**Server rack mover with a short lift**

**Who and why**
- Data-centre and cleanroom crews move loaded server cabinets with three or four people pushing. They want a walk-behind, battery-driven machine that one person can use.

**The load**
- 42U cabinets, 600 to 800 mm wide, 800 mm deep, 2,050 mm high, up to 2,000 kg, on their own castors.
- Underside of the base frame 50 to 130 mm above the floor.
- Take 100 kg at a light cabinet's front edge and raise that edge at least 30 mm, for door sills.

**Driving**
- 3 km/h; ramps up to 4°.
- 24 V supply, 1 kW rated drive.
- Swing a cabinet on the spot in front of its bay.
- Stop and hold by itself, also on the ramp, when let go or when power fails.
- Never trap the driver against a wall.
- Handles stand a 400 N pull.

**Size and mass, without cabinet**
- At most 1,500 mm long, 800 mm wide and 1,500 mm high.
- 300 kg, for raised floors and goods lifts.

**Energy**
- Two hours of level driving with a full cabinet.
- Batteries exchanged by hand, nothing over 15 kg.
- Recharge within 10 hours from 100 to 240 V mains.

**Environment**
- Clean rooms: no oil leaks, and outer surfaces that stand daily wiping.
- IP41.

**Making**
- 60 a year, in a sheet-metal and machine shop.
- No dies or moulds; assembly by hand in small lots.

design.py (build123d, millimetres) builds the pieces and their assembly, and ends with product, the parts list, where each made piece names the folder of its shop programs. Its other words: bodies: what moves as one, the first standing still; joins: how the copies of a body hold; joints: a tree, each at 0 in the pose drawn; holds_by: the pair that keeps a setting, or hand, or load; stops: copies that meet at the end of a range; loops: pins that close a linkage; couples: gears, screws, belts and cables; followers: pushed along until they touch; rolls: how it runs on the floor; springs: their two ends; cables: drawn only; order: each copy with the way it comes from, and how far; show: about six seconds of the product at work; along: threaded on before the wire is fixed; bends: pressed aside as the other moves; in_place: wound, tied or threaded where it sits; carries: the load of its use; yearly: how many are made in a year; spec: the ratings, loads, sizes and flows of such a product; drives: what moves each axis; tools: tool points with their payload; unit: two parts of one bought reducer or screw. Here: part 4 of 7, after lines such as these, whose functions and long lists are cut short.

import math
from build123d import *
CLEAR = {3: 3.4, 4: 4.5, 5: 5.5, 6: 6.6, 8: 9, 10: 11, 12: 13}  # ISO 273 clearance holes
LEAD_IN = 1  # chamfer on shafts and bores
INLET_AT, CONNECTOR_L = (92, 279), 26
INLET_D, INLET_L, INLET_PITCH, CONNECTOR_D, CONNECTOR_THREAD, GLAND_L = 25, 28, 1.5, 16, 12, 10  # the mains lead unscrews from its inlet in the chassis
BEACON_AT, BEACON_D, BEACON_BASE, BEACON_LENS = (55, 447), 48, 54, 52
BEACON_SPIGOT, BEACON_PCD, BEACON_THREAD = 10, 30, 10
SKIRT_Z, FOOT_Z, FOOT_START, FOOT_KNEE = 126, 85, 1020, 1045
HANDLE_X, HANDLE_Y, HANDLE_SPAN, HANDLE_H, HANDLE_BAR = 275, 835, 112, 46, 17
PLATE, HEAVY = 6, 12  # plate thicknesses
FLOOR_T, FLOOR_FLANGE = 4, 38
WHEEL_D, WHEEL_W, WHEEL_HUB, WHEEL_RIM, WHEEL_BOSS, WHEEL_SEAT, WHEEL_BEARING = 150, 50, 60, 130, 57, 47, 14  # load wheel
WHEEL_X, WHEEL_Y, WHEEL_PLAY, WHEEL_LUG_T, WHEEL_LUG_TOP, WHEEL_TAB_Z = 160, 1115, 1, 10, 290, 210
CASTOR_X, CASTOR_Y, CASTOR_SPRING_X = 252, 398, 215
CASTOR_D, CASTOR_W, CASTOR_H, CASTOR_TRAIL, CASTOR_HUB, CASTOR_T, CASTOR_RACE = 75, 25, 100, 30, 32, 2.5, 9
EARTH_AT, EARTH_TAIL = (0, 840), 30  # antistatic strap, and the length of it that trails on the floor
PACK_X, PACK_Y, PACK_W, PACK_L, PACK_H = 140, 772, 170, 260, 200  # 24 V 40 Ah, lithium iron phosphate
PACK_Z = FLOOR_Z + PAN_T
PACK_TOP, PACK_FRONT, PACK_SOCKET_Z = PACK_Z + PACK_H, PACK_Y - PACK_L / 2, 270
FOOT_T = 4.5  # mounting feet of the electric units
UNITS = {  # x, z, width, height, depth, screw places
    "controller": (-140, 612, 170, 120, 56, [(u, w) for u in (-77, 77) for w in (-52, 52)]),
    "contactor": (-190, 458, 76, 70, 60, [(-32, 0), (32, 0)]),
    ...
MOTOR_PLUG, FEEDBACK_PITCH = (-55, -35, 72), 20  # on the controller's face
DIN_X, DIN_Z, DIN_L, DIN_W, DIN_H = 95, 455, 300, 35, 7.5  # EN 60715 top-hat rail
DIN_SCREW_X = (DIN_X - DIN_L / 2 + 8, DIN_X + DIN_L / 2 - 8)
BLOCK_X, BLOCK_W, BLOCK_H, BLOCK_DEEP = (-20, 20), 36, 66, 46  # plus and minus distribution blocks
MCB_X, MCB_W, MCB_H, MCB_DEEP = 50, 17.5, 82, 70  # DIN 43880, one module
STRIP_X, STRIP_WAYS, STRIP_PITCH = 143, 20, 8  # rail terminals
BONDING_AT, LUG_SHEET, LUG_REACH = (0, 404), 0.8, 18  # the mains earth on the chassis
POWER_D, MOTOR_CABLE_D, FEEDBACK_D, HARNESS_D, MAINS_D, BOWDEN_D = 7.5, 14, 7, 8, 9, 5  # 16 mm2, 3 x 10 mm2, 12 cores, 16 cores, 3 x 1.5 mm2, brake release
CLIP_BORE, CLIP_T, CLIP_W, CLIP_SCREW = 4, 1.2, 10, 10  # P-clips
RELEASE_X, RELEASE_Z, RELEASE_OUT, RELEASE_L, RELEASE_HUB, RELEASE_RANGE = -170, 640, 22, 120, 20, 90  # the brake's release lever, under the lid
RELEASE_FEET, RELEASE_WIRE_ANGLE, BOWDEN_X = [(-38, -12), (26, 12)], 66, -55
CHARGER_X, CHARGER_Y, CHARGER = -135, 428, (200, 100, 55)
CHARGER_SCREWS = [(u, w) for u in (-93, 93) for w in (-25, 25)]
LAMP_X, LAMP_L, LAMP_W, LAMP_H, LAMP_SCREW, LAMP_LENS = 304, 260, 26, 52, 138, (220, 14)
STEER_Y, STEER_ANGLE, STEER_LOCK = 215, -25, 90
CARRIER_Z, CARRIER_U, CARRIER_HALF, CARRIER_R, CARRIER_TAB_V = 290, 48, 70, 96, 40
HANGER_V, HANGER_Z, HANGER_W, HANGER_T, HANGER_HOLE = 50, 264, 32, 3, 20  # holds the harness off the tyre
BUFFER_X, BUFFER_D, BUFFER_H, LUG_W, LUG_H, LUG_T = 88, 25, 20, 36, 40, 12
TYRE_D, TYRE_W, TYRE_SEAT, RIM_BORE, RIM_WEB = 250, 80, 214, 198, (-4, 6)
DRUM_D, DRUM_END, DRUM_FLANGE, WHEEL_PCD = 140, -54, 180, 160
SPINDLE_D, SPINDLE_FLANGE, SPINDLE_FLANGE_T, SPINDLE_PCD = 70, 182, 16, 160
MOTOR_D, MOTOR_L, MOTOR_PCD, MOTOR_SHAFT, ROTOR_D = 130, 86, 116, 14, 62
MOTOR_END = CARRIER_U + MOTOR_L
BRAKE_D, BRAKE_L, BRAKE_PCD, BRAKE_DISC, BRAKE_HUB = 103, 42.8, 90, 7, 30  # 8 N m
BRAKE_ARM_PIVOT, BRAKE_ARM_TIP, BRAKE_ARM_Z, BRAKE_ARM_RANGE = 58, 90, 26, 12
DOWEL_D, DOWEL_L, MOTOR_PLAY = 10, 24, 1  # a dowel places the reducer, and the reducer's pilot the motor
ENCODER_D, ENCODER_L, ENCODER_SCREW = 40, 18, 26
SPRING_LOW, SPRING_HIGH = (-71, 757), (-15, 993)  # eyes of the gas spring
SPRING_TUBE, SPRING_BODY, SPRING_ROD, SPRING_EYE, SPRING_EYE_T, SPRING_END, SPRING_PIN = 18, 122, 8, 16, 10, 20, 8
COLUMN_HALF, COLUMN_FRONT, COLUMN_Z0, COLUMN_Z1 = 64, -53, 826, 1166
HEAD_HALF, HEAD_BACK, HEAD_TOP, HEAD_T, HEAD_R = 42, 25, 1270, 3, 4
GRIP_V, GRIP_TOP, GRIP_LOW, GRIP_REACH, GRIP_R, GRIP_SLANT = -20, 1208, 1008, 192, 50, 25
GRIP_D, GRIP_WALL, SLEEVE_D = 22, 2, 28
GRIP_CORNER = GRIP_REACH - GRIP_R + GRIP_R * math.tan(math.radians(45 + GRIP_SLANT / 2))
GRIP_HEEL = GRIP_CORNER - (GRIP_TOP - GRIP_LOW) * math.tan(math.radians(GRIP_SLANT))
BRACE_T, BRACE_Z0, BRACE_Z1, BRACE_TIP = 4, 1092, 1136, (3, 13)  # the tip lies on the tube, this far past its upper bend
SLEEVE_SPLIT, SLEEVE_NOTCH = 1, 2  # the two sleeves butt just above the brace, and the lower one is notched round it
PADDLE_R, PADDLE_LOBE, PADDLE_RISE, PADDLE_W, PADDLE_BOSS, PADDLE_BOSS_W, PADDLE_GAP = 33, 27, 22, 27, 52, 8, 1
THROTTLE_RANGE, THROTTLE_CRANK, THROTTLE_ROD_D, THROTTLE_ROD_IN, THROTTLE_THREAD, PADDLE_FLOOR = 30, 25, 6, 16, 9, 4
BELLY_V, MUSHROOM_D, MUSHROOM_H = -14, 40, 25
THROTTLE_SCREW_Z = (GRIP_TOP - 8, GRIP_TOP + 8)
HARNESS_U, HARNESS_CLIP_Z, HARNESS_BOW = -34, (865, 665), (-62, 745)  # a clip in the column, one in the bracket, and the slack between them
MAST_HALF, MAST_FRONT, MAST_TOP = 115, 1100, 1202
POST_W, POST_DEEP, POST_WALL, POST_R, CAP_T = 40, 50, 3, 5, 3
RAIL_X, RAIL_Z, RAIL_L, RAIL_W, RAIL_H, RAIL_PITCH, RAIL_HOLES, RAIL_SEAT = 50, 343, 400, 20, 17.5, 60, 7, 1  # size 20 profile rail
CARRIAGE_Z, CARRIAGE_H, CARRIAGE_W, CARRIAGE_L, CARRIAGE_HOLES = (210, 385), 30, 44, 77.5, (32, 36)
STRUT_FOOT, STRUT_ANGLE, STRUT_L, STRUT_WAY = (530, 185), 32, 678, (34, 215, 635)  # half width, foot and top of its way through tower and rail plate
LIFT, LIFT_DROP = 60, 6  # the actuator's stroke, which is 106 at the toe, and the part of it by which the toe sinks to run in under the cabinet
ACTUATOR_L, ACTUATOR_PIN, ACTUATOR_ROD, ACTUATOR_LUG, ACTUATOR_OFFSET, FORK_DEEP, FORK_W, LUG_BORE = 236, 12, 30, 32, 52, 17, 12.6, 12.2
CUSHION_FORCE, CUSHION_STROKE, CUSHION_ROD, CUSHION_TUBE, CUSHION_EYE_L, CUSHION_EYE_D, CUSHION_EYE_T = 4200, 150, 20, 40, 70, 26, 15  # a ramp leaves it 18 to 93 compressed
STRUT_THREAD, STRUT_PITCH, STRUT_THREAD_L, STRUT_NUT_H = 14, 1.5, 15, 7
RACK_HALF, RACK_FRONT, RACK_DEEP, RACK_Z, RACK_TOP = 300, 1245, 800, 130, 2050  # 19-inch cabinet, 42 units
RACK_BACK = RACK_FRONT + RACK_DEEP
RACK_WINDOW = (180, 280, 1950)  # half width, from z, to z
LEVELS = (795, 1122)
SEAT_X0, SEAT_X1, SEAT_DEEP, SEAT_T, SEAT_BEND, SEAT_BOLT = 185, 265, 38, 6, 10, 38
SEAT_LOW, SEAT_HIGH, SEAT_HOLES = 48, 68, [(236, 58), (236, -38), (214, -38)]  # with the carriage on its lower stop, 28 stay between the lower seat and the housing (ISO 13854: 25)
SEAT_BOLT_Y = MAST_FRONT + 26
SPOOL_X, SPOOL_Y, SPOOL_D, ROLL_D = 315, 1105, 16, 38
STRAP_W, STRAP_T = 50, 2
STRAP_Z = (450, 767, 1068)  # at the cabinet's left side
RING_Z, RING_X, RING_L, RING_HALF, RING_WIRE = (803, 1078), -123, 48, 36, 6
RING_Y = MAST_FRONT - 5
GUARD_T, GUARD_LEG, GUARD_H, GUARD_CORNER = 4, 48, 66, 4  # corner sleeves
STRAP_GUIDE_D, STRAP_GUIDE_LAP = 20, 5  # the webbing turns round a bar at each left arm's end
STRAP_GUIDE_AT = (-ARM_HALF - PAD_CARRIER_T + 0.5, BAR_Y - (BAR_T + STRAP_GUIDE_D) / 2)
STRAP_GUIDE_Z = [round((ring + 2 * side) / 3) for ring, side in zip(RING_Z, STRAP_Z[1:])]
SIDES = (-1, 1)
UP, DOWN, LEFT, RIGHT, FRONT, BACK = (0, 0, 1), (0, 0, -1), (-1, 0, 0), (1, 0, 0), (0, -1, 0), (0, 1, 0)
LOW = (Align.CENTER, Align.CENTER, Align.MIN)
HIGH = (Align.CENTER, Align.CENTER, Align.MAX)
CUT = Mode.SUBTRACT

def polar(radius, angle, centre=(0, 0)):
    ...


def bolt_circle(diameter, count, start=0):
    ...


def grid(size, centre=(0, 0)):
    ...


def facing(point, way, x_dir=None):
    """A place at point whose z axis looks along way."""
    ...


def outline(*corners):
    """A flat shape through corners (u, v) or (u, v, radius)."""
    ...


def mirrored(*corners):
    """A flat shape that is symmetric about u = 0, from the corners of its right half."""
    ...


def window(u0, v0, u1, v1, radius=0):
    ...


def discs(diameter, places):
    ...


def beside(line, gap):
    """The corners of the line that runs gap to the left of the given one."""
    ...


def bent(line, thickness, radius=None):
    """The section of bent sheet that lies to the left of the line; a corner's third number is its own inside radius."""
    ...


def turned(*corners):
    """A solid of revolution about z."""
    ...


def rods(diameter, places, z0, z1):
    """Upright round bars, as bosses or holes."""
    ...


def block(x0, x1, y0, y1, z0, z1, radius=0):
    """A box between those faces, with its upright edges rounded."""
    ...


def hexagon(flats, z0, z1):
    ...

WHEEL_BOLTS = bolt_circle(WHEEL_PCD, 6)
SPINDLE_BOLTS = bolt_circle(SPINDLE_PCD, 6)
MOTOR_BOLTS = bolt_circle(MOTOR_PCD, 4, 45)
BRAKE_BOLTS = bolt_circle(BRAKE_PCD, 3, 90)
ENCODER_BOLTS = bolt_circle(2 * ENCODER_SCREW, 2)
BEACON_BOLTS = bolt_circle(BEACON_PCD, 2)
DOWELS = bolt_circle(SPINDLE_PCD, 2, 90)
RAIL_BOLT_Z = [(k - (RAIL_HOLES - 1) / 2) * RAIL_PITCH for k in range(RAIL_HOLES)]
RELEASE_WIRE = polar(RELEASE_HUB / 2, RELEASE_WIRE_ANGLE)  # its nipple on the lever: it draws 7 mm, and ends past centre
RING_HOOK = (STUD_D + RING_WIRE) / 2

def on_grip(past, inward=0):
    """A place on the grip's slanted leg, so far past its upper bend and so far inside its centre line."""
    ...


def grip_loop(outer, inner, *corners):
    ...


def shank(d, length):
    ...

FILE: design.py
def make_castor_wheel():
    with BuildPart() as wheel:
        add(turned((4.1, -CASTOR_HUB / 2 + 0.2), (9, -CASTOR_HUB / 2 + 0.2), (9, -5), (25, -5), (25, -CASTOR_W / 2), (CASTOR_D / 2, -CASTOR_W / 2, 3),
                   (CASTOR_D / 2, CASTOR_W / 2, 3), (25, CASTOR_W / 2), (25, 5), (9, 5), (9, CASTOR_HUB / 2 - 0.2), (4.1, CASTOR_HUB / 2 - 0.2)))
    return wheel.part


def make_steering_buffer():
    with BuildPart() as buffer:
        add(turned((0, 0), (BUFFER_D / 2, 0), (BUFFER_D / 2, BUFFER_H, 3), (0, BUFFER_H)))
        add(shank(6, 10))
    return buffer.part


SPRING_L = math.dist(SPRING_LOW, SPRING_HIGH)


def spring_eye():
    """A flat eye about the x axis, with its neck along z."""
    with BuildPart() as eye:
        with BuildSketch(Plane.YZ):
            Circle(SPRING_EYE / 2)
            add(window(-6, 0, 6, SPRING_END))
            Circle(SPRING_PIN / 2 + 0.08, mode=CUT)
        extrude(amount=SPRING_EYE_T / 2, both=True)
    return eye.part


def make_gas_spring_tube():
    end = SPRING_END + SPRING_BODY
    with BuildPart() as tube:
        add(spring_eye())
        add(turned((0, SPRING_END), (SPRING_TUBE / 2, SPRING_END, 1), (SPRING_TUBE / 2, end, 1.5), (SPRING_ROD / 2 + 0.1, end), (SPRING_ROD / 2 + 0.1, SPRING_END + 6), (0, SPRING_END + 6)))
    return tube.part


def make_gas_spring_rod():
    with BuildPart() as rod:
        add(spring_eye())
        add(rods(SPRING_ROD, [(0, 0)], SPRING_END, SPRING_END + 117))
    return rod.part


# ================================================================ wheel drive, about its axle z; y is up
HUB_BEARING_OD, HUB_BEARING_W, HUB_BEARING_Z = 100, 16, (-14, 4)  # 6914
DRUM_MOUTH, GEAR_ROOM, HUB_SEAL_W = 28, (-46, -16), 7.5
SPINDLE_Z, DOWEL_Z = CARRIER_U - SPINDLE_FLANGE_T, CARRIER_U + HEAVY - DOWEL_L
MOTOR_PILOT_D, MOTOR_PILOT_H, MOTOR_KEY_W, MOTOR_KEY_H, SUN_SOCKET = 60, 4, 5, 9, (20, 42)
MOTOR_BOX, MOTOR_OUTLET = (25, 90, 70, 120), (40, 77, 84)  # terminal box: half length, top, from z, to z; its gland
BRAKE_END = MOTOR_END + BRAKE_L


def make_drive_rim():
    with BuildPart() as rim:
        add(turned((DRUM_D / 2 + 0.05, RIM_WEB[0]), (RIM_BORE / 2, RIM_WEB[0]), (RIM_BORE / 2, -TYRE_W / 2), (TYRE_SEAT / 2, -TYRE_W / 2), (TYRE_SEAT / 2, TYRE_W / 2),
                   (RIM_BORE / 2, TYRE_W / 2), (RIM_BORE / 2, RIM_WEB[1]), (DRUM_D / 2 + 0.05, RIM_WEB[1], LEAD_IN)))
        add(rods(CLEAR[10], WHEEL_BOLTS, *RIM_WEB), mode=CUT)
    return rim.part


def make_reducer_hub():
    with BuildPart() as hub:
        add(turned((0, DRUM_END), (DRUM_D / 2, DRUM_END, 5), (DRUM_D / 2, RIM_WEB[1]), (DRUM_FLANGE / 2, RIM_WEB[1]), (DRUM_FLANGE / 2, RIM_WEB[1] + 14), (DRUM_D / 2 - 8, RIM_WEB[1] + 14),
                   (DRUM_D / 2 - 8, DRUM_MOUTH), (HUB_BEARING_OD / 2, DRUM_MOUTH), (HUB_BEARING_OD / 2, HUB_BEARING_Z[0]), (47, HUB_BEARING_Z[0]), (47, GEAR_ROOM[1]), (57, GEAR_ROOM[1]), (57, GEAR_ROOM[0]),
                   (6.1, GEAR_ROOM[0]), (6.1, DRUM_END + 3), (0, DRUM_END + 3)))
        add(rods(10, WHEEL_BOLTS, RIM_WEB[1], RIM_WEB[1] + 14), mode=CUT)
    return hub.part


def make_reducer_spindle():
    planets = bolt_circle(64, 3, 90)
    with BuildPart() as spindle:
        add(turned((11.2, GEAR_ROOM[1] - 4), (42, GEAR_ROOM[1] - 4), (42, GEAR_ROOM[1]), (38, GEAR_ROOM[1]), (38, HUB_BEARING_Z[0]), (SPINDLE_D / 2, HUB_BEARING_Z[0]), (SPINDLE_D / 2, SPINDLE_Z),
                   (SPINDLE_FLANGE / 2, SPINDLE_Z, 2), (SPINDLE_FLANGE / 2, CARRIER_U), (MOTOR_PILOT_D / 2 + 0.03, CARRIER_U, 0.5), (MOTOR_PILOT_D / 2 + 0.03, CARRIER_U - MOTOR_PILOT_H - 1), (11.2, CARRIER_U - MOTOR_PILOT_H - 1)))
        add(rods(16, planets, GEAR_ROOM[0] + 2, GEAR_ROOM[1] - 4))
        add(rods(49, planets, GEAR_ROOM[0] + 3, GEAR_ROOM[1] - 6))
        add(rods(10, SPINDLE_BOLTS, SPINDLE_Z, CARRIER_U), mode=CUT)
        add(rods(6, MOTOR_BOLTS, SPINDLE_Z, CARRIER_U), mode=CUT)
        add(rods(DOWEL_D + 0.03, DOWELS, DOWEL_Z - 1, CARRIER_U), mode=CUT)
    return spindle.part


def keyed_bore(z0, z1):
    with BuildPart() as bore:
        add(rods(MOTOR_SHAFT, [(0, 0)], z0, z1))
        add(block(-MOTOR_KEY_W / 2, MOTOR_KEY_W / 2, 0, MOTOR_KEY_H + 0.3, z0, z1))
    return bore.part


def make_reducer_sun():
    with BuildPart() as sun:
        add(turned((0, DRUM_END + 3.5), (6, DRUM_END + 3.5), (6, GEAR_ROOM[0] + 1), (7.2, GEAR_ROOM[0] + 1), (7.2, SUN_SOCKET[0] - 6), (11, SUN_SOCKET[0] - 6), (11, SUN_SOCKET[1]), (0, SUN_SOCKET[1])))
        add(keyed_bore(*SUN_SOCKET), mode=CUT)
    return sun.part


def make_hub_bearing_inner():
    with BuildPart() as ring:
        add(turned((SPINDLE_D / 2, 0), (39, 0), (39, HUB_BEARING_W), (SPINDLE_D / 2, HUB_BEARING_W)))
        with Locations((0, 0, HUB_BEARING_W / 2)):
            with PolarLocations((SPINDLE_D + HUB_BEARING_OD) / 4, 16):
                Sphere(4.5)
    return ring.part


def make_hub_bearing_outer():
    with BuildPart() as ring:
        add(turned((46, 0), (HUB_BEARING_OD / 2, 0), (HUB_BEARING_OD / 2, HUB_BEARING_W), (46, HUB_BEARING_W)))
        with Locations((0, 0, HUB_BEARING_W / 2)):
            Torus((SPINDLE_D + HUB_BEARING_OD) / 4, 4.56, mode=CUT)
    return ring.part


def make_motor_stator():
    half, top, start, end = MOTOR_BOX
    front, back, journal = CARRIER_U + 8, MOTOR_END - 10, MOTOR_SHAFT / 2 + 0.05
    with BuildPart() as motor:
        add(turned((journal, CARRIER_U - MOTOR_PILOT_H), (MOTOR_PILOT_D / 2, CARRIER_U - MOTOR_PILOT_H, 0.5), (MOTOR_PILOT_D / 2, CARRIER_U), (MOTOR_D / 2, CARRIER_U, LEAD_IN), (MOTOR_D / 2, MOTOR_END, LEAD_IN),
                   (journal, MOTOR_END), (journal, back), (40, back), (40, back - 9), (ROTOR_D / 2 + 0.6, back - 9), (ROTOR_D / 2 + 0.6, front + 9), (40, front + 9), (40, front), (journal, front)))
        add(block(-half, half, MOTOR_D / 2 - 8, top, start, end, 3))
        with Locations(facing((half, *MOTOR_OUTLET[1:]), RIGHT)):
            Cylinder(11, MOTOR_OUTLET[0] - half, align=LOW)
        add(rods(CLEAR[6], MOTOR_BOLTS, CARRIER_U, MOTOR_END), mode=CUT)
        add(rods(5, BRAKE_BOLTS, MOTOR_END - 10, MOTOR_END), mode=CUT)
    return motor.part


def make_motor_rotor():
    with BuildPart() as rotor:
        add(rods(MOTOR_SHAFT, [(0, 0)], SUN_SOCKET[0], BRAKE_END + 6))
        add(rods(ROTOR_D, [(0, 0)], CARRIER_U + 17, MOTOR_END - 19))
        add(rods(20, [(0, 0)], CARRIER_U + 8.1, MOTOR_END - 10.1))
        for z in (SUN_SOCKET[0] + 3, MOTOR_END + 2):  # keys for the sun and the brake
            add(block(-MOTOR_KEY_W / 2, MOTOR_KEY_W / 2, 0, MOTOR_KEY_H, z, z + 16))
    return rotor.part


def make_brake_coil():
    with BuildPart() as brake:
        add(turned((BRAKE_HUB / 2 + 0.5, BRAKE_DISC + 0.1), (BRAKE_D / 2, BRAKE_DISC + 0.1), (BRAKE_D / 2, BRAKE_L, 1), (MOTOR_SHAFT / 2 + 4, BRAKE_L), (MOTOR_SHAFT / 2 + 4, 20.3), (BRAKE_HUB / 2 + 0.5, 20.3)))
        add(rods(9, BRAKE_BOLTS, 0, BRAKE_DISC + 1))
        add(block(BRAKE_D / 2 - 3, BRAKE_ARM_PIVOT + 5, -10, 10, BRAKE_ARM_Z - 6, BRAKE_ARM_Z + 6))  # fork and pin of the hand release
        add(block(BRAKE_D / 2, BRAKE_ARM_PIVOT + 5, -6.1, 6.1, BRAKE_ARM_Z - 6, BRAKE_ARM_Z + 6), mode=CUT)
        with Locations(facing((BRAKE_ARM_PIVOT, 0, BRAKE_ARM_Z), BACK)):
            Cylinder(2, 20)
        add(block(BRAKE_D / 2 - 3, BRAKE_ARM_TIP + 8, -7, 7, BRAKE_DISC + 1, BRAKE_DISC + 5, 2))  # anchor of its cable's sheath
        add(rods(BOWDEN_D + 0.2, [(BRAKE_ARM_TIP, 0)], 0, BRAKE_ARM_Z), mode=CUT)
        add(rods(5.3, BRAKE_BOLTS, 0, BRAKE_L), mode=CUT)
        add(rods(3, ENCODER_BOLTS, BRAKE_L - 8, BRAKE_L), mode=CUT)
    return brake.part


def make_brake_arm():
    """About its pin y. The brake's own springs return it."""
    with BuildPart() as arm:
        with BuildSketch(Plane.XZ):
            Circle(4.5)
            add(window(0, -2, BRAKE_ARM_TIP - BRAKE_ARM_PIVOT + 6, 2))
            Circle(2.05, mode=CUT)
        extrude(amount=6, both=True)
    return arm.part


def make_release_base():
    """It lies on y = 0 and stands out toward -y; the lever's pin is upright."""
    (left, _), (right, _) = RELEASE_FEET
    with BuildPart() as base:
        with BuildSketch(Plane.XZ):
            add(window(left - 7, -18, right + 7, 18, 4))
            add(discs(CLEAR[5], RELEASE_FEET), mode=CUT)
        extrude(amount=4)
        add(block(-30, 12, -RELEASE_OUT - RELEASE_HUB / 2, 0, -10, 10))
        add(block(-26, 12, -RELEASE_OUT - RELEASE_HUB / 2, -4, -6.2, 6.2), mode=CUT)
        add(rods(6, [(0, -RELEASE_OUT)], -10, 10))
        add(block(-25, 5, -20, 0, -18, -10))  # switch
        with Locations(facing((-28, RELEASE_WIRE[1] - RELEASE_OUT, 0), RIGHT)):
            Cylinder(BOWDEN_D / 2 + 0.1, 6, mode=CUT)
    return base.part


def make_release_lever():
    """About its pin z. Swung out, it is held against its base by the wire's pull."""
    with BuildPart() as lever:
        with BuildSketch():
            Circle(RELEASE_HUB / 2)
            add(window(0, -5, RELEASE_L, 5, 3))
            Circle(3.05, mode=CUT)
        extrude(amount=6, both=True)
    return lever.part


def make_brake_disc():
    with BuildPart() as disc:
        add(turned((0, 0.05), (BRAKE_PCD / 2 - 5.5, 0.05), (BRAKE_PCD / 2 - 5.5, BRAKE_DISC), (BRAKE_HUB / 2, BRAKE_DISC), (BRAKE_HUB / 2, 20), (0, 20)))
        add(keyed_bore(0, 20), mode=CUT)
    return disc.part


def make_motor_encoder():
    with BuildPart() as encoder:
        with BuildSketch():
            SlotCenterToCenter(2 * ENCODER_SCREW, 10)
            add(discs(CLEAR[3], ENCODER_BOLTS), mode=CUT)
        extrude(amount=3)
        add(turned((0, 0), (ENCODER_D / 2, 0), (ENCODER_D / 2, ENCODER_L, 2), (0, ENCODER_L)))
        add(rods(MOTOR_SHAFT + 2, [(0, 0)], 0, 7), mode=CUT)
    return encoder.part


# ================================================================ lift units
def rail_section(play):
    w, waist = RAIL_W / 2 + play, 7.3 + play
    return mirrored((w, -play), (w, 8), (waist, 10), (waist, 12), (w, 14), (w, RAIL_H - 1 + play), (w - 1, RAIL_H + play))


def make_lift_rail():
    with BuildPart() as rail:
        with BuildSketch(Plane.XZ):
            add(rail_section(0))
        extrude(amount=RAIL_L / 2, both=True)
        with Locations(*[(0, y, RAIL_H) for y in RAIL_BOLT_Z]):
            CounterBoreHole(3, 4.75, 8.5)
    return rail.part


def make_lift_carriage():
    with BuildPart() as carriage:
        add(block(-CARRIAGE_W / 2, CARRIAGE_W / 2, -25, 25, 4.6, CARRIAGE_H))
        add(block(-CARRIAGE_W / 2 + 0.7, CARRIAGE_W / 2 - 0.7, -CARRIAGE_L / 2, CARRIAGE_L / 2, 4.6, CARRIAGE_H - 1.3))
        with BuildSketch(Plane.XZ):
            add(rail_section(0.1))
        extrude(amount=CARRIAGE_L, both=True, mode=CUT)
        add(rods(5, grid(CARRIAGE_HOLES), CARRIAGE_H - 6, CARRIAGE_H), mode=CUT)
    return carriage.part


GEARBOX_Z, GEARBOX_W, ACTUATOR_TUBE, ACTUATOR_MOTOR = (22, 72), 56, 42, (52, 105)
ACTUATOR_OUTLET = (-GEARBOX_W / 2 - 4, ACTUATOR_OFFSET, sum(GEARBOX_Z) / 2)
CUSHION_START = ACTUATOR_L + STRUT_NUT_H + CUSHION_STROKE + 2  # where the gas spring's rod enters its tube


def make_actuator_case():
    """The strut's pieces are drawn along z from its lower pin."""
    top = ACTUATOR_L - LIFT_DROP - 16
    with BuildPart() as case:
        with BuildSketch(Plane.XY.offset(GEARBOX_Z[0])):
            with Locations((0, ACTUATOR_OFFSET / 2)):
                SlotCenterToCenter(ACTUATOR_OFFSET, GEARBOX_W, rotation=90)
        extrude(amount=GEARBOX_Z[1] - GEARBOX_Z[0])
        with BuildSketch(Plane.YZ):
            Circle(ACTUATOR_LUG / 2)
            add(window(-ACTUATOR_LUG / 2, 0, ACTUATOR_LUG / 2, GEARBOX_Z[0]))
            Circle(LUG_BORE / 2, mode=CUT)
        extrude(amount=ACTUATOR_LUG / 2, both=True)
        add(block(-FORK_W / 2, FORK_W / 2, -ACTUATOR_LUG, ACTUATOR_LUG, -ACTUATOR_LUG, FORK_DEEP), mode=CUT)
        add(rods(ACTUATOR_TUBE, [(0, 0)], GEARBOX_Z[1], top))
        add(rods(ACTUATOR_TUBE + 3, [(0, 0)], top - 14, top))
        add(rods(ACTUATOR_MOTOR[0], [(0, ACTUATOR_OFFSET)], GEARBOX_Z[1], GEARBOX_Z[1] + ACTUATOR_MOTOR[1]))
        with Locations(facing(ACTUATOR_OUTLET, RIGHT)):
            Cylinder(6, -ACTUATOR_OUTLET[0], align=LOW)
        add(rods(ACTUATOR_ROD + 0.2, [(0, 0)], GEARBOX_Z[1] - 2, top), mode=CUT)
    return case.part


def make_actuator_rod():
    with BuildPart() as rod:
        add(turned((0, GEARBOX_Z[1] + LIFT_DROP), (ACTUATOR_ROD / 2, GEARBOX_Z[1] + LIFT_DROP), (ACTUATOR_ROD / 2, ACTUATOR_L, LEAD_IN), (0, ACTUATOR_L)))
        add(rods(STRUT_THREAD, [(0, 0)], ACTUATOR_L - STRUT_THREAD_L - 5, ACTUATOR_L), mode=CUT)
    return rod.part


def make_cushion_rod():
    shoulder = ACTUATOR_L + STRUT_NUT_H
    with BuildPart() as rod:
        add(rods(CUSHION_ROD, [(0, 0)], shoulder + 1, CUSHION_START + 50))
        with Locations((0, 0, shoulder + 1)):
            add(shank(STRUT_THREAD, STRUT_THREAD_L + STRUT_NUT_H + 1))
    return rod.part


def make_cushion_tube():
    end, bore = STRUT_L - CUSHION_EYE_L, CUSHION_ROD / 2 + 0.05
    with BuildPart() as tube:
        add(turned((bore, CUSHION_START), (CUSHION_TUBE / 2, CUSHION_START, 2), (CUSHION_TUBE / 2, end, 2), (0, end), (0, end - 12), (bore, end - 12)))
        with BuildSketch(Plane.YZ):
            add(discs(CUSHION_EYE_D, [(0, STRUT_L)]))
            add(window(-CUSHION_EYE_D / 2, end, CUSHION_EYE_D / 2, STRUT_L))
            add(discs(LUG_BORE, [(0, STRUT_L)]), mode=CUT)
        extrude(amount=CUSHION_EYE_T / 2, both=True)
    return tube.part


# ================================================================ electric units
WIRE_DEEP, STUD_L = 29, 5  # the power wiring lies this far off the plate
SOCKET_L, PLUG_L, PLUG_POLE = 18, 22, 8  # 120 A keyed pack connector
MINUS_STUD_Y, SIGNAL_PLUG_Y = -12, 35  # on the controller's side


def panel_unit(name, margin, studs=()):
    """A case on its mounting foot, with terminal studs at its top (1) or bottom (-1)."""
    _, _, width, height, depth, feet = UNITS[name]
    with BuildPart() as unit:
        with BuildSketch():
            RectangleRounded(width, height, 4)
            add(discs(CLEAR[4], feet), mode=CUT)
        extrude(amount=FOOT_T)
        add(block(margin - width / 2, width / 2 - margin, -height / 2, height / 2, 0, depth, 3))
        chamfer(unit.edges().group_by(Axis.Z)[-1], 2)
        for x, end in studs:
            with Locations(facing((x, end * height / 2, WIRE_DEEP), (0, end, 0))):
                Cylinder(7, STUD_L, align=LOW)
    return unit.part


CONTROLLER_MARGIN = 17


def make_controller():
    x, _, width, _, depth, _ = UNITS["controller"]
    side = CONTROLLER_MARGIN - width / 2
    with BuildPart() as controller:
        add(panel_unit("controller", CONTROLLER_MARGIN, [(x - UNITS["contactor"][0], -1)]))
        with Locations(facing((side, MINUS_STUD_Y, WIRE_DEEP), LEFT)):
            Cylinder(7, STUD_L, align=LOW)
        add(block(side - STUD_L, side, SIGNAL_PLUG_Y - 12, SIGNAL_PLUG_Y + 12, 36, 52))
        add(block(MOTOR_PLUG[0] - 11, MOTOR_PLUG[0] + 30, MOTOR_PLUG[1], MOTOR_PLUG[1] + 36, depth, MOTOR_PLUG[2] + 11, 3))
        with Locations((25, 25, depth)):
            with GridLocations(8, 1, 8, 1):
                Box(3, 50, 6, align=LOW)
    return controller.part


def make_contactor():
    with BuildPart() as contactor:
        add(panel_unit("contactor", 12, [(0, -1), (0, 1)]))
    return contactor.part


def make_breaker():
    depth = UNITS["breaker"][4]
    with BuildPart() as breaker:
        add(panel_unit("breaker", 12, [(0, -1), (0, 1)]))
        add(block(-12, 12, 2, 10, depth, depth + 5, 1))
    return breaker.part


def make_converter():
    with BuildPart() as converter:
        add(panel_unit("converter", 12))
    return converter.part


def make_sounder():
    depth = UNITS["sounder"][4]
    with BuildPart() as sounder:
        add(panel_unit("sounder", 12))
        add(turned((0, depth - 12), (6, depth - 12), (22, depth), (0, depth)), mode=CUT)
    return sounder.part


def make_din_rail():
    with BuildPart() as rail:
        with BuildSketch(Plane.YZ):
            add(bent([(-DIN_W / 2, DIN_H - 1), (-13.5, DIN_H - 1), (-13.5, 0), (13.5, 0), (13.5, DIN_H - 1), (DIN_W / 2, DIN_H - 1)], 1, 0.5))
        extrude(amount=DIN_L / 2, both=True)
        add(rods(CLEAR[4], [(x - DIN_X, 0) for x in DIN_SCREW_X], 0, 1), mode=CUT)
    return rail.part


def rail_foot(width, height):
    """The foot that hooks under both lips of the rail."""
    with BuildPart() as foot:
        with BuildSketch(Plane.YZ):
            add(window(-height / 2, DIN_H - 3, height / 2, DIN_H + 4))
            add(window(-DIN_W / 2, DIN_H - 1, DIN_W / 2, DIN_H), mode=CUT)
            add(window(0.7 - DIN_W / 2, 0, DIN_W / 2 - 0.7, DIN_H), mode=CUT)
        extrude(amount=width / 2, both=True)
    return foot.part


def make_distribution_block():
    with BuildPart() as unit:
        add(rail_foot(BLOCK_W, BLOCK_H))
        add(block(-BLOCK_W / 2, BLOCK_W / 2, -BLOCK_H / 2, BLOCK_H / 2, DIN_H, DIN_H + BLOCK_DEEP))
        add(rods(9, grid((2 * PLUG_POLE, 40)), BLOCK_DEEP, DIN_H + BLOCK_DEEP), mode=CUT)
    return unit.part


def make_control_breaker():
    with BuildPart() as breaker:
        add(rail_foot(MCB_W, MCB_H))
        add(block(-MCB_W / 2, MCB_W / 2, -MCB_H / 2, MCB_H / 2, DIN_H, DIN_H + BLOCK_DEEP))
        add(block(-MCB_W / 2, MCB_W / 2, -22.5, 22.5, DIN_H, MCB_DEEP))
        add(block(-6, 6, 4, 10, MCB_DEEP, MCB_DEEP + 4, 1))
    return breaker.part


def make_ring_terminal():
    with BuildPart() as terminal:
        with BuildSketch():
            Circle(4.75)
            add(window(-LUG_REACH, -2, 0, 2))
            Circle(2.65, mode=CUT)
        extrude(amount=LUG_SHEET)
        with Locations(facing((-LUG_REACH, 0, 2.5), RIGHT)):
            Cylinder(2.5, 10, align=LOW)
    return terminal.part


def make_cable_clip(bore):
    """The cable runs along y; the legs lie on z = 0."""
    radius = bore / 2 + CLIP_T
    with BuildPart() as clip:
        with BuildSketch(Plane.XZ):
            add(discs(2 * radius, [(0, radius)]))
            add(window(0, 0, CLIP_SCREW + CLIP_W / 2, 2 * CLIP_T))
            add(discs(bore, [(0, radius)]), mode=CUT)
        extrude(amount=CLIP_W / 2, both=True)
        add(rods(4.4, [(CLIP_SCREW, 0)], 0, radius), mode=CUT)
    return clip.part


def make_deck_clip():
    """The cable runs along y; the sticky foot lies on z = 0."""
    radius = CLIP_BORE / 2 + CLIP_T
    with BuildPart() as clip:
        with BuildSketch(Plane.XZ):
            add(discs(2 * radius, [(0, radius + 0.1)]))
            add(window(-CLIP_W / 2, 0, CLIP_W / 2, CLIP_T))
            add(discs(CLIP_BORE + 0.2, [(0, radius + 0.1)]), mode=CUT)
            add(window(-CLIP_BORE / 3, radius, CLIP_BORE / 3, 3 * radius), mode=CUT)
        extrude(amount=CLIP_W / 2, both=True)
    return clip.part


def make_grommet():
    """For a 20 mm hole in a 3 mm plate, which lies on z = 0."""
    with BuildPart() as grommet:
        add(turned((7.5, -3, 0.4), (9.5, -3), (11, -0.8), (11, 0), (HANGER_HOLE / 2, 0), (HANGER_HOLE / 2, HANGER_T), (12.5, HANGER_T), (12.5, HANGER_T + 2, 0.8), (7.5, HANGER_T + 2, 0.4)))
    return grommet.part


STRIP_H, STRIP_DEEP = 50, 42


def make_terminal_strip():
    length = STRIP_WAYS * STRIP_PITCH
    with BuildPart() as strip:
        add(rail_foot(length, STRIP_H))
        add(block(-length / 2, length / 2, -STRIP_H / 2, STRIP_H / 2, DIN_H, STRIP_DEEP))
        with Locations((0, 0, STRIP_DEEP)):
            with GridLocations(STRIP_PITCH, 30, STRIP_WAYS, 2):
                Box(4.5, 6, 10, mode=CUT)
    return strip.part


def make_charger():
    length, width, height = CHARGER
    with BuildPart() as charger:
        with BuildSketch():
            RectangleRounded(length, width, 4)
            add(discs(CLEAR[4], CHARGER_SCREWS), mode=CUT)
        extrude(amount=FOOT_T)
        add(block(14 - length / 2, length / 2 - 14, -width / 2, width / 2, 0, height - 8, 3))
        with Locations((0, 0, height - 8)):
            with GridLocations(1, 10, 1, 9):
                Box(length - 36, 3, 8, align=LOW)
    return charger.part

def make_battery_pack():
    socket = PACK_SOCKET_Z - PACK_Z
    with BuildPart() as pack:
        add(block(-PACK_W / 2, PACK_W / 2, -PACK_L / 2, PACK_L / 2, 0, PACK_H, 10))
        chamfer(pack.edges().group_by(Axis.Z)[0], 5)
        for side in SIDES:
            with BuildSketch(Plane.XZ.offset(side * (PACK_L / 2 - 50))):
                add(window(-65, PACK_H - 20, 65, PACK_H + 42, 14))
                add(window(-52, PACK_H, 52, PACK_H + 30, 6), mode=CUT)
            extrude(amount=10, both=True)
        add(block(-24, 24, -PACK_L / 2 - SOCKET_L, -PACK_L / 2, socket - 13, socket + 13))
        add(block(-18, 18, -PACK_L / 2 - SOCKET_L, -PACK_L / 2, socket - 8, socket + 8), mode=CUT)
    return pack.part


def make_pack_plug():
    with BuildPart() as plug:
        add(block(-18, 18, -8.02, 8.02, -SOCKET_L, 0, 3))  # a light grip in the socket
        add(block(-20, 20, -10, 10, 0, PLUG_L, 2))
        add(rods(8, [(side * PLUG_POLE, 0) for side in SIDES], -SOCKET_L, PLUG_L), mode=CUT)
    return plug.part


def make_star_knob():
    with BuildPart() as knob:
        with BuildSketch(Plane.XY.offset(17)):
            Circle(25)
            add(discs(16, bolt_circle(56, 7)), mode=CUT)
        extrude(amount=17)
        add(rods(18, [(0, 0)], 0, 17))
        add(shank(10, 30))
    return knob.part


def make_floor_lamp():
    with BuildPart() as lamp:
        with BuildSketch():
            SlotCenterToCenter(2 * LAMP_SCREW, 14, rotation=90)
            add(discs(CLEAR[4], [(0, end * LAMP_SCREW) for end in SIDES]), mode=CUT)
        extrude(amount=FOOT_T - 0.5)
        add(block(-LAMP_W / 2, LAMP_W / 2, -LAMP_L / 2, LAMP_L / 2, 0, LAMP_H, 4))
        with BuildSketch():
            SlotOverall(*LAMP_LENS, rotation=90)
        extrude(amount=-FLOOR_T - 2)
    return lamp.part


def make_earth_strap():
    drop, heel = 2 - SKIRT_Z, 55
    with BuildPart() as strap:
        with BuildSketch(Plane.YZ):
            add(bent([(heel + EARTH_TAIL, drop), (heel, drop, 20), (16, drop + 30, 20), (16, 0, 4), (-10, 0)], 2))
        extrude(amount=10, both=True)
        add(rods(CLEAR[4], [(0, 0)], -2, 0), mode=CUT)
    return strap.part


def make_proximity_sensor(d, length):
    """Its sensing face lies on z = 0."""
    with BuildPart() as sensor:
        add(turned((0, 0), (d / 2, 0, 0.3), (d / 2, length - 4), (d / 2 - 1.5, length - 4), (d / 2 - 1.5, length), (0, length)))
    return sensor.part


SWITCH_DEEP, THREAD_L = 32, 12  # behind the panel's front


def switch_body(d, depth=SWITCH_DEEP):
    return turned((0, -depth), (d / 2 - 1, -depth, 1), (d / 2 - 1, -THREAD_L), (d / 2, -THREAD_L), (d / 2, 0), (0, 0))


def make_key_switch():
    with BuildPart() as switch:
        add(switch_body(22))
        add(turned((0, 0), (18, 0), (18, 20, 3), (10, 20), (10, 18), (8.5, 18), (8.5, 22, 1), (0, 22)))
        add(block(-1.2, 1.2, -4.5, 4.5, 14, 22), mode=CUT)
    return switch.part


GAUGE_DEEP = 40


def make_battery_gauge():
    with BuildPart() as gauge:
        add(switch_body(52, GAUGE_DEEP))
        add(turned((0, 0), (33, 0), (33, 18, 4), (24, 18), (23, 15), (0, 15)))
        with Locations((0, 0, 15)):  # ten bars of charge
            with GridLocations(3.6, 1, 10, 1):
                Box(2.2, 9, 1, mode=CUT)
    return gauge.part


def make_beacon_base():
    with BuildPart() as base:
        add(rods(BEACON_SPIGOT, [(0, 0)], -BEACON_THREAD, 0))  # cable outlet
        add(turned((0, 0), (BEACON_D / 2, 0), (BEACON_D / 2, BEACON_BASE), (BEACON_D / 2 - 3, BEACON_BASE), (BEACON_D / 2 - 3, BEACON_BASE + 5), (0, BEACON_BASE + 5)))
        add(rods(4, BEACON_BOLTS, 0, BEACON_THREAD), mode=CUT)
    return base.part


def make_beacon_lens():
    r = BEACON_D / 2
    with BuildPart() as lens:
        add(turned((r - 3, 0), (r, 0), (r, BEACON_LENS, 3), (0, BEACON_LENS), (0, BEACON_LENS - 3), (r - 3, BEACON_LENS - 3, 2)))
        for z in (BEACON_LENS / 3, 2 * BEACON_LENS / 3):
            add(turned((r - 0.8, z), (r, z - 0.8), (r, z + 0.8)), mode=CUT)
    return lens.part


def make_mushroom_switch():
    with BuildPart() as button:
        add(switch_body(22))
        add(turned((0, 0), (14.5, 0), (14.5, 4), (6, 4), (6, 14), (0, 14)))
    return button.part


def make_mushroom_head():
    with BuildPart() as head:
        add(turned((15, 5), (MUSHROOM_D / 2, 5), (MUSHROOM_D / 2, MUSHROOM_H, 2), (0, MUSHROOM_H), (0, 14), (6, 14), (6, 10), (15, 10)))
    return head.part


def make_push_button():
    with BuildPart() as button:
        add(switch_body(19))
        add(turned((0, 0), (11, 0), (11, 2, 0.8), (7.5, 2), (7.2, 3), (0, 3)))
    return button.part


TOGGLE_DEEP = 22


def make_lamp_switch():
    with BuildPart() as switch:
        add(switch_body(12, TOGGLE_DEEP))
        add(hexagon(15, 0, 3))
        add(turned((0, 3), (6, 3), (6, 8, 1), (0, 8)))
        with Locations(Pos(0, 0, 6) * Rot(-20, 0, 0)):
            Cone(2, 3, 16, align=LOW)
    return switch.part


def make_speed_selector():
    with BuildPart() as selector:
        add(switch_body(22))
        add(turned((0, 0), (14.5, 0), (14.5, 8, 1.5), (0, 8)))
        add(block(-3, 3, -12, 12, 8, 20, 2))
    return selector.part


SENSOR_HALF, LEVER_T, LEVER_BOSS, SET_SCREW_L = 11, 3, 8, 4  # throttle sensor


def make_throttle_sensor():
    """About the throttle's axis x."""
    wall = HEAD_BACK - HEAD_T - GRIP_V
    with BuildPart() as sensor:
        with BuildSketch(Plane.YZ):
            add(outline((-14, -14, 10), (wall, -14), (wall, 14), (-14, 14, 10)))
        extrude(amount=SENSOR_HALF, both=True)
        with Locations(facing((SENSOR_HALF, 0, 0), RIGHT)):
            Cylinder(3.03, 12, align=HIGH, mode=CUT)
        with Locations(*[facing((0, wall, z - GRIP_TOP), BACK) for z in THROTTLE_SCREW_Z]):
            Cylinder(2, 9, align=HIGH, mode=CUT)
    return sensor.part


SET_SCREW_AT = (SENSOR_HALF + 0.2 + LEVER_BOSS / 2, -THROTTLE_ROD_D / 2 - SET_SCREW_L, -THROTTLE_CRANK)


def make_throttle_lever():
    with BuildPart() as lever:
        with BuildSketch(Plane.YZ.offset(SENSOR_HALF + 0.2)):
            add(mirrored((6, -THROTTLE_CRANK), (6, 6, 5)))
        extrude(amount=LEVER_T)
        with Locations(facing((SENSOR_HALF + 0.2, 0, -THROTTLE_CRANK), RIGHT)):
            Cylinder(THROTTLE_ROD_D / 2 + SET_SCREW_L, LEVER_BOSS, align=LOW)
            Cylinder(THROTTLE_ROD_D / 2 + 0.05, LEVER_BOSS, align=LOW, mode=CUT)
        with Locations(facing(SET_SCREW_AT, BACK)):
            Cylinder(1.5, SET_SCREW_L + 1, align=LOW, mode=CUT)
        with Locations(facing((SENSOR_HALF + 0.2, 0, 0), RIGHT)):
            Cylinder(3, 12, align=HIGH)
    return lever.part


TILLER_PLUG_AT, TILLER_PLUG = (HARNESS_U, 915), (32, 16, 44)


def make_tiller_plug():
    width, depth, length = TILLER_PLUG
    with BuildPart() as plug:
        add(block(-width / 2, width / 2, -depth, 0, -length / 2, length / 2, 1))
        add(block(-4, 4, -depth - 3, -depth, -10, 10))
    return plug.part


def make_mains_inlet():
    """Its face lies on z = 0, flush with the side frame; the cable leaves by the gland at its other end."""
    with BuildPart() as inlet:
        add(shank(INLET_D, INLET_L - GLAND_L))
        add(hexagon(20, GLAND_L - INLET_L, -INLET_L))
        add(rods(MAINS_D, [(0, 0)], GLAND_L - INLET_L, -INLET_L), mode=CUT)
        add(hexagon(30, -PLATE, -PLATE - 4))
        add(rods(CONNECTOR_D, [(0, 0)], 0, -CONNECTOR_THREAD - 2), mode=CUT)
    return inlet.part


def make_mains_connector():
    with BuildPart() as connector:
        add(hexagon(19, 0, 8))
        add(shank(CONNECTOR_D, CONNECTOR_THREAD))
        add(turned((0, 0), (7.5, 0), (7.5, 10), (10.5, 10), (10.5, CONNECTOR_L, 3), (0, CONNECTOR_L)))
        add(rods(MAINS_D + 0.2, [(0, 0)], 8, CONNECTOR_L), mode=CUT)
    return connector.part


MAINS_PLUG_Y, MAINS_PLUG_D, MAINS_PLUG_L = 385, 36, 56


def make_mains_plug():
    r = MAINS_PLUG_D / 2
    with BuildPart() as plug:
        add(turned((0, 0), (7, 0), (9, 16), (r, 26), (r, MAINS_PLUG_L, 1.5), (0, MAINS_PLUG_L)))
        add(block(-r, r, -r, r, 30, MAINS_PLUG_L - 4, 8))
        add(rods(4.8, [(side * 9.5, 0) for side in SIDES], MAINS_PLUG_L, MAINS_PLUG_L + 19))
    return plug.part


def make_lid_handle():
    half = HANDLE_SPAN / 2
    with BuildPart() as handle:
        with BuildLine(Plane.YZ) as path:
            FilletPolyline((-half, 0), (-half, HANDLE_H - HANDLE_BAR / 2), (half, HANDLE_H - HANDLE_BAR / 2), (half, 0), radius=18)
        with BuildSketch(Plane((0, -half, 0))):
            RectangleRounded(HANDLE_BAR + 3, HANDLE_BAR, 6)
        sweep(path=path.line)
        add(rods(6, [(0, side * half) for side in SIDES], 0, 12), mode=CUT)
    return handle.part


# ================================================================ straps and the cabinet that they hold
def make_upper_grip_sleeve():
    return grip_loop(SLEEVE_D, GRIP_D, (HEAD_HALF + 2 * PADDLE_GAP + PADDLE_W + PADDLE_BOSS_W, GRIP_TOP), (GRIP_CORNER, GRIP_TOP), on_grip(SLEEVE_SPLIT))


def make_grip_sleeve():
    end = BRACE_TIP[1] + SLEEVE_NOTCH
    with BuildPart() as sleeve:
        add(grip_loop(SLEEVE_D, GRIP_D, (COLUMN_HALF + 0.5, GRIP_LOW), (GRIP_HEEL, GRIP_LOW), on_grip(SLEEVE_SPLIT)))
        with BuildSketch(Plane.XZ):
            add(outline(on_grip(0), on_grip(0, SLEEVE_D), on_grip(end + 2 * SLEEVE_NOTCH, SLEEVE_D), on_grip(end)))
        extrude(amount=BRACE_T / 2 + SLEEVE_NOTCH, both=True, mode=CUT)
    return sleeve.part


CHEEK_Z, TENSIONER_T = STRAP_W / 2 + 2, 3


def make_tensioner_frame():
    """About its spool z."""
    base, near, far = SEAT_X1 - SPOOL_X, MAST_FRONT + 8 - SPOOL_Y, MAST_FRONT + SEAT_DEEP - SPOOL_Y
    with BuildPart() as frame:
        add(block(base, base + 4, near, far, -SEAT_LOW, SEAT_LOW))
        add(block(base, base + 4, -24, far, -CHEEK_Z - TENSIONER_T, CHEEK_Z + TENSIONER_T))
        for z in (-CHEEK_Z - TENSIONER_T, CHEEK_Z):
            with BuildSketch(Plane.XY.offset(z)):
                add(outline((base, -24), (18, -20, 16), (18, 20, 16), (base, far)))
            extrude(amount=TENSIONER_T)
        add(block(base, -ROLL_D / 2 - 3, -24, -20, -CHEEK_Z, CHEEK_Z))  # guard over the pawl
        add(rods(SPOOL_D, [(0, 0)], -CHEEK_Z - 16, CHEEK_Z + 8))
        with BuildSketch(Plane.YZ.offset(base)):
            add(discs(CLEAR[8], [(SEAT_BOLT_Y - SPOOL_Y, side * SEAT_BOLT) for side in SIDES]))
        extrude(amount=4, mode=CUT)
    return frame.part


def make_tensioner_handle():
    gap = CHEEK_Z + TENSIONER_T
    with BuildPart() as handle:
        add(block(-40, 12, -18, 9, -gap - 16, -gap, 4))  # ratchet case
        for side in SIDES:
            add(block(-12, 46, -11, 11, side * gap, side * (gap + 4), 5))
        add(block(36, 48, -9, 5, -gap - 10, gap + 4, 4))
        add(rods(SPOOL_D, [(0, 0)], -CHEEK_Z - 16, CHEEK_Z + 8), mode=CUT)
    return handle.part


def make_strap_ring():
    with BuildPart() as ring:
        with BuildSketch(Plane.XZ, mode=Mode.PRIVATE) as delta:
            add(outline((0, -RING_HALF, 5), (RING_L, 0, RING_HOOK), (0, RING_HALF, 5)))
        path = delta.sketch.face().outer_wire()
        with BuildSketch(Plane(path @ 0, z_dir=path % 0)):
            Circle(RING_WIRE / 2)
        sweep(path=path)
    return ring.part


def make_corner_sleeve():
    """The cabinet's corner lies on the z axis, and the cabinet toward +x and +y."""
    t, slot = GUARD_T, STRAP_W / 2 + 3
    with BuildPart() as sleeve:
        with BuildSketch():
            add(outline((0, 0), (GUARD_LEG, 0), (GUARD_LEG, -t), (GUARD_CORNER - t, -t), (-t, GUARD_CORNER - t), (-t, GUARD_LEG), (0, GUARD_LEG)))
        extrude(amount=GUARD_H / 2, both=True)
        for z in (-GUARD_H / 2, slot):
            with BuildSketch(Plane.XY.offset(z)):
                add(outline((0, 0), (GUARD_LEG, 0), (GUARD_LEG, -t - 4), (-t - 5, -t - 4, 8), (-t - 5, GUARD_LEG), (0, GUARD_LEG)))
            extrude(amount=GUARD_H / 2 - slot)
        for y in (2, GUARD_LEG - 12):  # keepers over the webbing
            add(block(-t - 5, -t - STRAP_T - 0.2, y, y + 12, -slot, slot))
    return sleeve.part


def round_the_cabinet(left, right):
    """The webbing's inner face from the left front corner to the right one, at those heights."""
    x, front, back = RACK_HALF + GUARD_T, RACK_FRONT - GUARD_T + GUARD_CORNER, RACK_BACK + GUARD_T
    return [(-x, front, left), (-x, back - GUARD_CORNER, left), (GUARD_CORNER - x, back, left), (x - GUARD_CORNER, back, left), (x, back - GUARD_CORNER, left), (x, front + GUARD_LEG, right), (x, front, right)]


def webbing(path):
    """A band that stands upright along the path, and lies to its left."""
    with BuildPart() as band:
        sections = [Face(Wire.make_polygon([(x, y, z - STRAP_W / 2), (u, v, z - STRAP_W / 2), (u, v, z + STRAP_W / 2), (x, y, z + STRAP_W / 2)])) for (x, y, z), (u, v) in zip(path, beside(path, STRAP_T))]
        for stretch in zip(sections, sections[1:]):
            loft(stretch, ruled=True)
    return band.part


def tensioned_strap(ring_z, guide_z, side_z, level):
    round_the_guide = [(*polar(STRAP_GUIDE_D / 2 + 0.3, angle, STRAP_GUIDE_AT), guide_z) for angle in (254, 229, 204)]
    with BuildPart() as strap:
        add(webbing([(RING_X - 1, RING_Y + 2, ring_z), *round_the_guide, *round_the_cabinet(side_z, level), (SPOOL_X + ROLL_D / 2 - 4, SPOOL_Y + 3, level)]))
        add(rods(RING_WIRE + 2 * STRAP_T + 1, [(RING_X, RING_Y)], ring_z - STRAP_W / 2, ring_z + STRAP_W / 2))  # sewn eye
        add(rods(RING_WIRE + 0.1, [(RING_X, RING_Y)], ring_z - STRAP_W, ring_z + STRAP_W), mode=CUT)
        add(rods(ROLL_D, [(SPOOL_X, SPOOL_Y)], level - STRAP_W / 2 - 0.5, level + STRAP_W / 2 + 0.5))
        add(rods(SPOOL_D, [(SPOOL_X, SPOOL_Y)], level - STRAP_W, level + STRAP_W), mode=CUT)
    return strap.part


def make_middle_strap():
    return tensioned_strap(RING_Z[0], STRAP_GUIDE_Z[0], STRAP_Z[1], LEVELS[0])


def make_upper_strap():
    return tensioned_strap(RING_Z[1], STRAP_GUIDE_Z[1], STRAP_Z[2], LEVELS[1])


BUCKLE_Y, BUCKLE_L, BUCKLE_H, BUCKLE_T = RACK_FRONT + RACK_DEEP / 2, 100, 32, 3
BUCKLE_SPOOL, BUCKLE_ROLL, BUCKLE_BOLT, BUCKLE_BOLT_D = (14, -25), 30, (6, 30), 8  # from the webbing's inner face


def make_lower_strap():
    """It passes in front of both posts, so that it tows the cabinet. One end has a sewn eye on the ratchet's bolt, and the other is wound on its spool."""
    z, x = STRAP_Z[0], RACK_HALF + GUARD_T
    half = [(x - GUARD_CORNER, RACK_FRONT - GUARD_T, z), (MAST_HALF - POST_R + 2, MAST_FRONT, z)]
    *loop, _, corner = round_the_cabinet(z, z)
    spool, bolt = ((x + u, BUCKLE_Y + v) for u, v in (BUCKLE_SPOOL, BUCKLE_BOLT))
    with BuildPart() as strap:
        add(webbing([(x, spool[1], z), corner, *half, *[(-u, v, z) for u, v, _ in reversed(half)], *loop, (x, bolt[1], z)]))
        for centre, outside, bore in ((spool, BUCKLE_ROLL, SPOOL_D), (bolt, BUCKLE_BOLT_D + 2 * STRAP_T + 1, BUCKLE_BOLT_D + 0.1)):
            add(rods(outside, [centre], z - STRAP_W / 2 - 0.5, z + STRAP_W / 2 + 0.5))
            add(rods(bore, [centre], z - STRAP_W, z + STRAP_W), mode=CUT)
    return strap.part


def make_strap_buckle():
    """Its handle is folded shut."""
    inner = STRAP_W / 2 + 1
    outer = inner + BUCKLE_T
    with BuildPart() as buckle:
        for side in SIDES:
            add(block(1 - GUARD_T, BUCKLE_H, -BUCKLE_L / 2, BUCKLE_L / 2, side * inner, side * outer, 8))
        add(block(BUCKLE_H - BUCKLE_T, BUCKLE_H, 0, BUCKLE_L / 2 - 8, -outer, outer))
        add(rods(SPOOL_D, [BUCKLE_SPOOL], -outer - 4, outer + 4))
        add(rods(BUCKLE_BOLT_D, [BUCKLE_BOLT], -outer - 4, outer + 4))
    return buckle.part


RACK_WALL, RACK_POST, RACK_CAP, SEAM = 20, 40, 42, 4
RACK_CASTOR_X, RACK_CASTOR_Y, RACK_CASTOR_D, RACK_FOOT_INSET = 235, 150, 100, 32
MESH_DEEP, MESH_T, MESH_PITCH, MESH_HOLE = 8, 2, 24, 20


def make_cabinet():
    """From its front face on y = 0."""
    half, low, high = RACK_WINDOW
    with BuildPart() as cabinet:
        add(block(-RACK_HALF, RACK_HALF, 0, RACK_DEEP, RACK_Z, RACK_TOP))
        chamfer(cabinet.edges().group_by(Axis.Z)[-1], 6)
        add(block(RACK_WALL - RACK_HALF, RACK_HALF - RACK_WALL, RACK_WALL, RACK_DEEP - RACK_WALL, RACK_Z + RACK_WALL, RACK_TOP - RACK_WALL), mode=CUT)
        add(block(-half, half, 0, RACK_WALL, low, high), mode=CUT)
        with BuildSketch(Plane.XZ):  # seam round the door
            add(window(RACK_POST - RACK_HALF, RACK_Z + RACK_CAP, RACK_HALF - RACK_POST, RACK_TOP - RACK_CAP))
            add(window(RACK_POST + SEAM - RACK_HALF, RACK_Z + RACK_CAP + SEAM, RACK_HALF - RACK_POST - SEAM, RACK_TOP - RACK_CAP - SEAM), mode=CUT)
        extrude(amount=-SEAM, mode=CUT)
        with BuildSketch(Plane.XZ):  # door handle
            add(window(-236, 1160, -210, 1260, 10))
        extrude(amount=8)
        for side in SIDES:
            with BuildSketch(Plane.YZ.offset(side * RACK_HALF)):  # seam, latches and lock of the side panel
                add(window(RACK_POST, RACK_Z + RACK_CAP, RACK_DEEP - RACK_POST, RACK_TOP - RACK_CAP))
                add(window(RACK_POST + SEAM, RACK_Z + RACK_CAP + SEAM, RACK_DEEP - RACK_POST - SEAM, RACK_TOP - RACK_CAP - SEAM), mode=CUT)
                for y in (RACK_POST + 45, RACK_DEEP - RACK_POST - 45):
                    add(window(y - 22, 1590, y + 22, 1640, 5))
                add(discs(26, [(RACK_DEEP / 2, 1930)]))
            extrude(amount=-side * SEAM, mode=CUT)
        for x, y in grid((2 * RACK_CASTOR_X, RACK_DEEP - 2 * RACK_CASTOR_Y), (0, RACK_DEEP / 2)):
            add(block(x - 24, x + 24, y - 36, y + 26, RACK_CASTOR_D / 2 - 8, RACK_Z, 6))
            with Locations(facing((x, y, RACK_CASTOR_D / 2), RIGHT)):
                Cylinder(RACK_CASTOR_D / 2, 36)
        feet = grid((2 * (RACK_HALF - RACK_FOOT_INSET), RACK_DEEP - 2 * RACK_FOOT_INSET), (0, RACK_DEEP / 2))
        add(rods(12, feet, RACK_Z - 45, RACK_Z))
        add(rods(40, feet, RACK_Z - 53, RACK_Z - 45))
    return cabinet.part


def make_cabinet_mesh():
    half, low, high = RACK_WINDOW
    columns, rows = int(2 * half / MESH_PITCH) - 1, int((high - low) / MESH_PITCH) - 1
    places = [((i - (columns - 1) / 2 + (j % 2 - 0.5) / 2) * MESH_PITCH, low + (j + 1) * MESH_PITCH) for i in range(columns) for j in range(rows)]
    holes = [Wire.make_polygon([(x + u, 0, z + w) for u, w in bolt_circle(MESH_HOLE, 6, 30)]) for x, z in places]
    rim = Wire.make_polygon([(-half, 0, low), (half, 0, low), (half, 0, high), (-half, 0, high)])
    with BuildPart() as mesh:
        extrude(Face(rim, holes), amount=MESH_T, dir=BACK, clean=False)
    return mesh.part


# ================================================================ where the copies stand
STEER = Pos(0, STEER_Y, 0) * Rot(0, 0, STEER_ANGLE)
DRIVE = STEER * facing((0, 0, TYRE_D / 2), RIGHT, BACK)
THROTTLE = STEER * Pos(0, GRIP_V, GRIP_TOP)
TURN = {1: Rot(0, 0, 0), -1: Rot(0, 0, 180)}  # a right-hand piece turned for the left side
FLIP = {1: Rot(0, 0, 0), -1: Rot(0, 180, 0)}  # the same, turned upside down
SPRING_WAY = (0, *((b - a) / SPRING_L for a, b in zip(SPRING_LOW, SPRING_HIGH)))
ARMS = [(side, level) for level in LEVELS for side in SIDES]
CASTORS = [Pos(side * CASTOR_X, CASTOR_Y, CASTOR_H) for side in SIDES]
CASTOR_SPRINGS = [(side * CASTOR_SPRING_X, CASTOR_Y) for side in SIDES]
WHEELS = [facing((side * WHEEL_X, WHEEL_Y, WHEEL_D / 2), RIGHT) for side in SIDES]
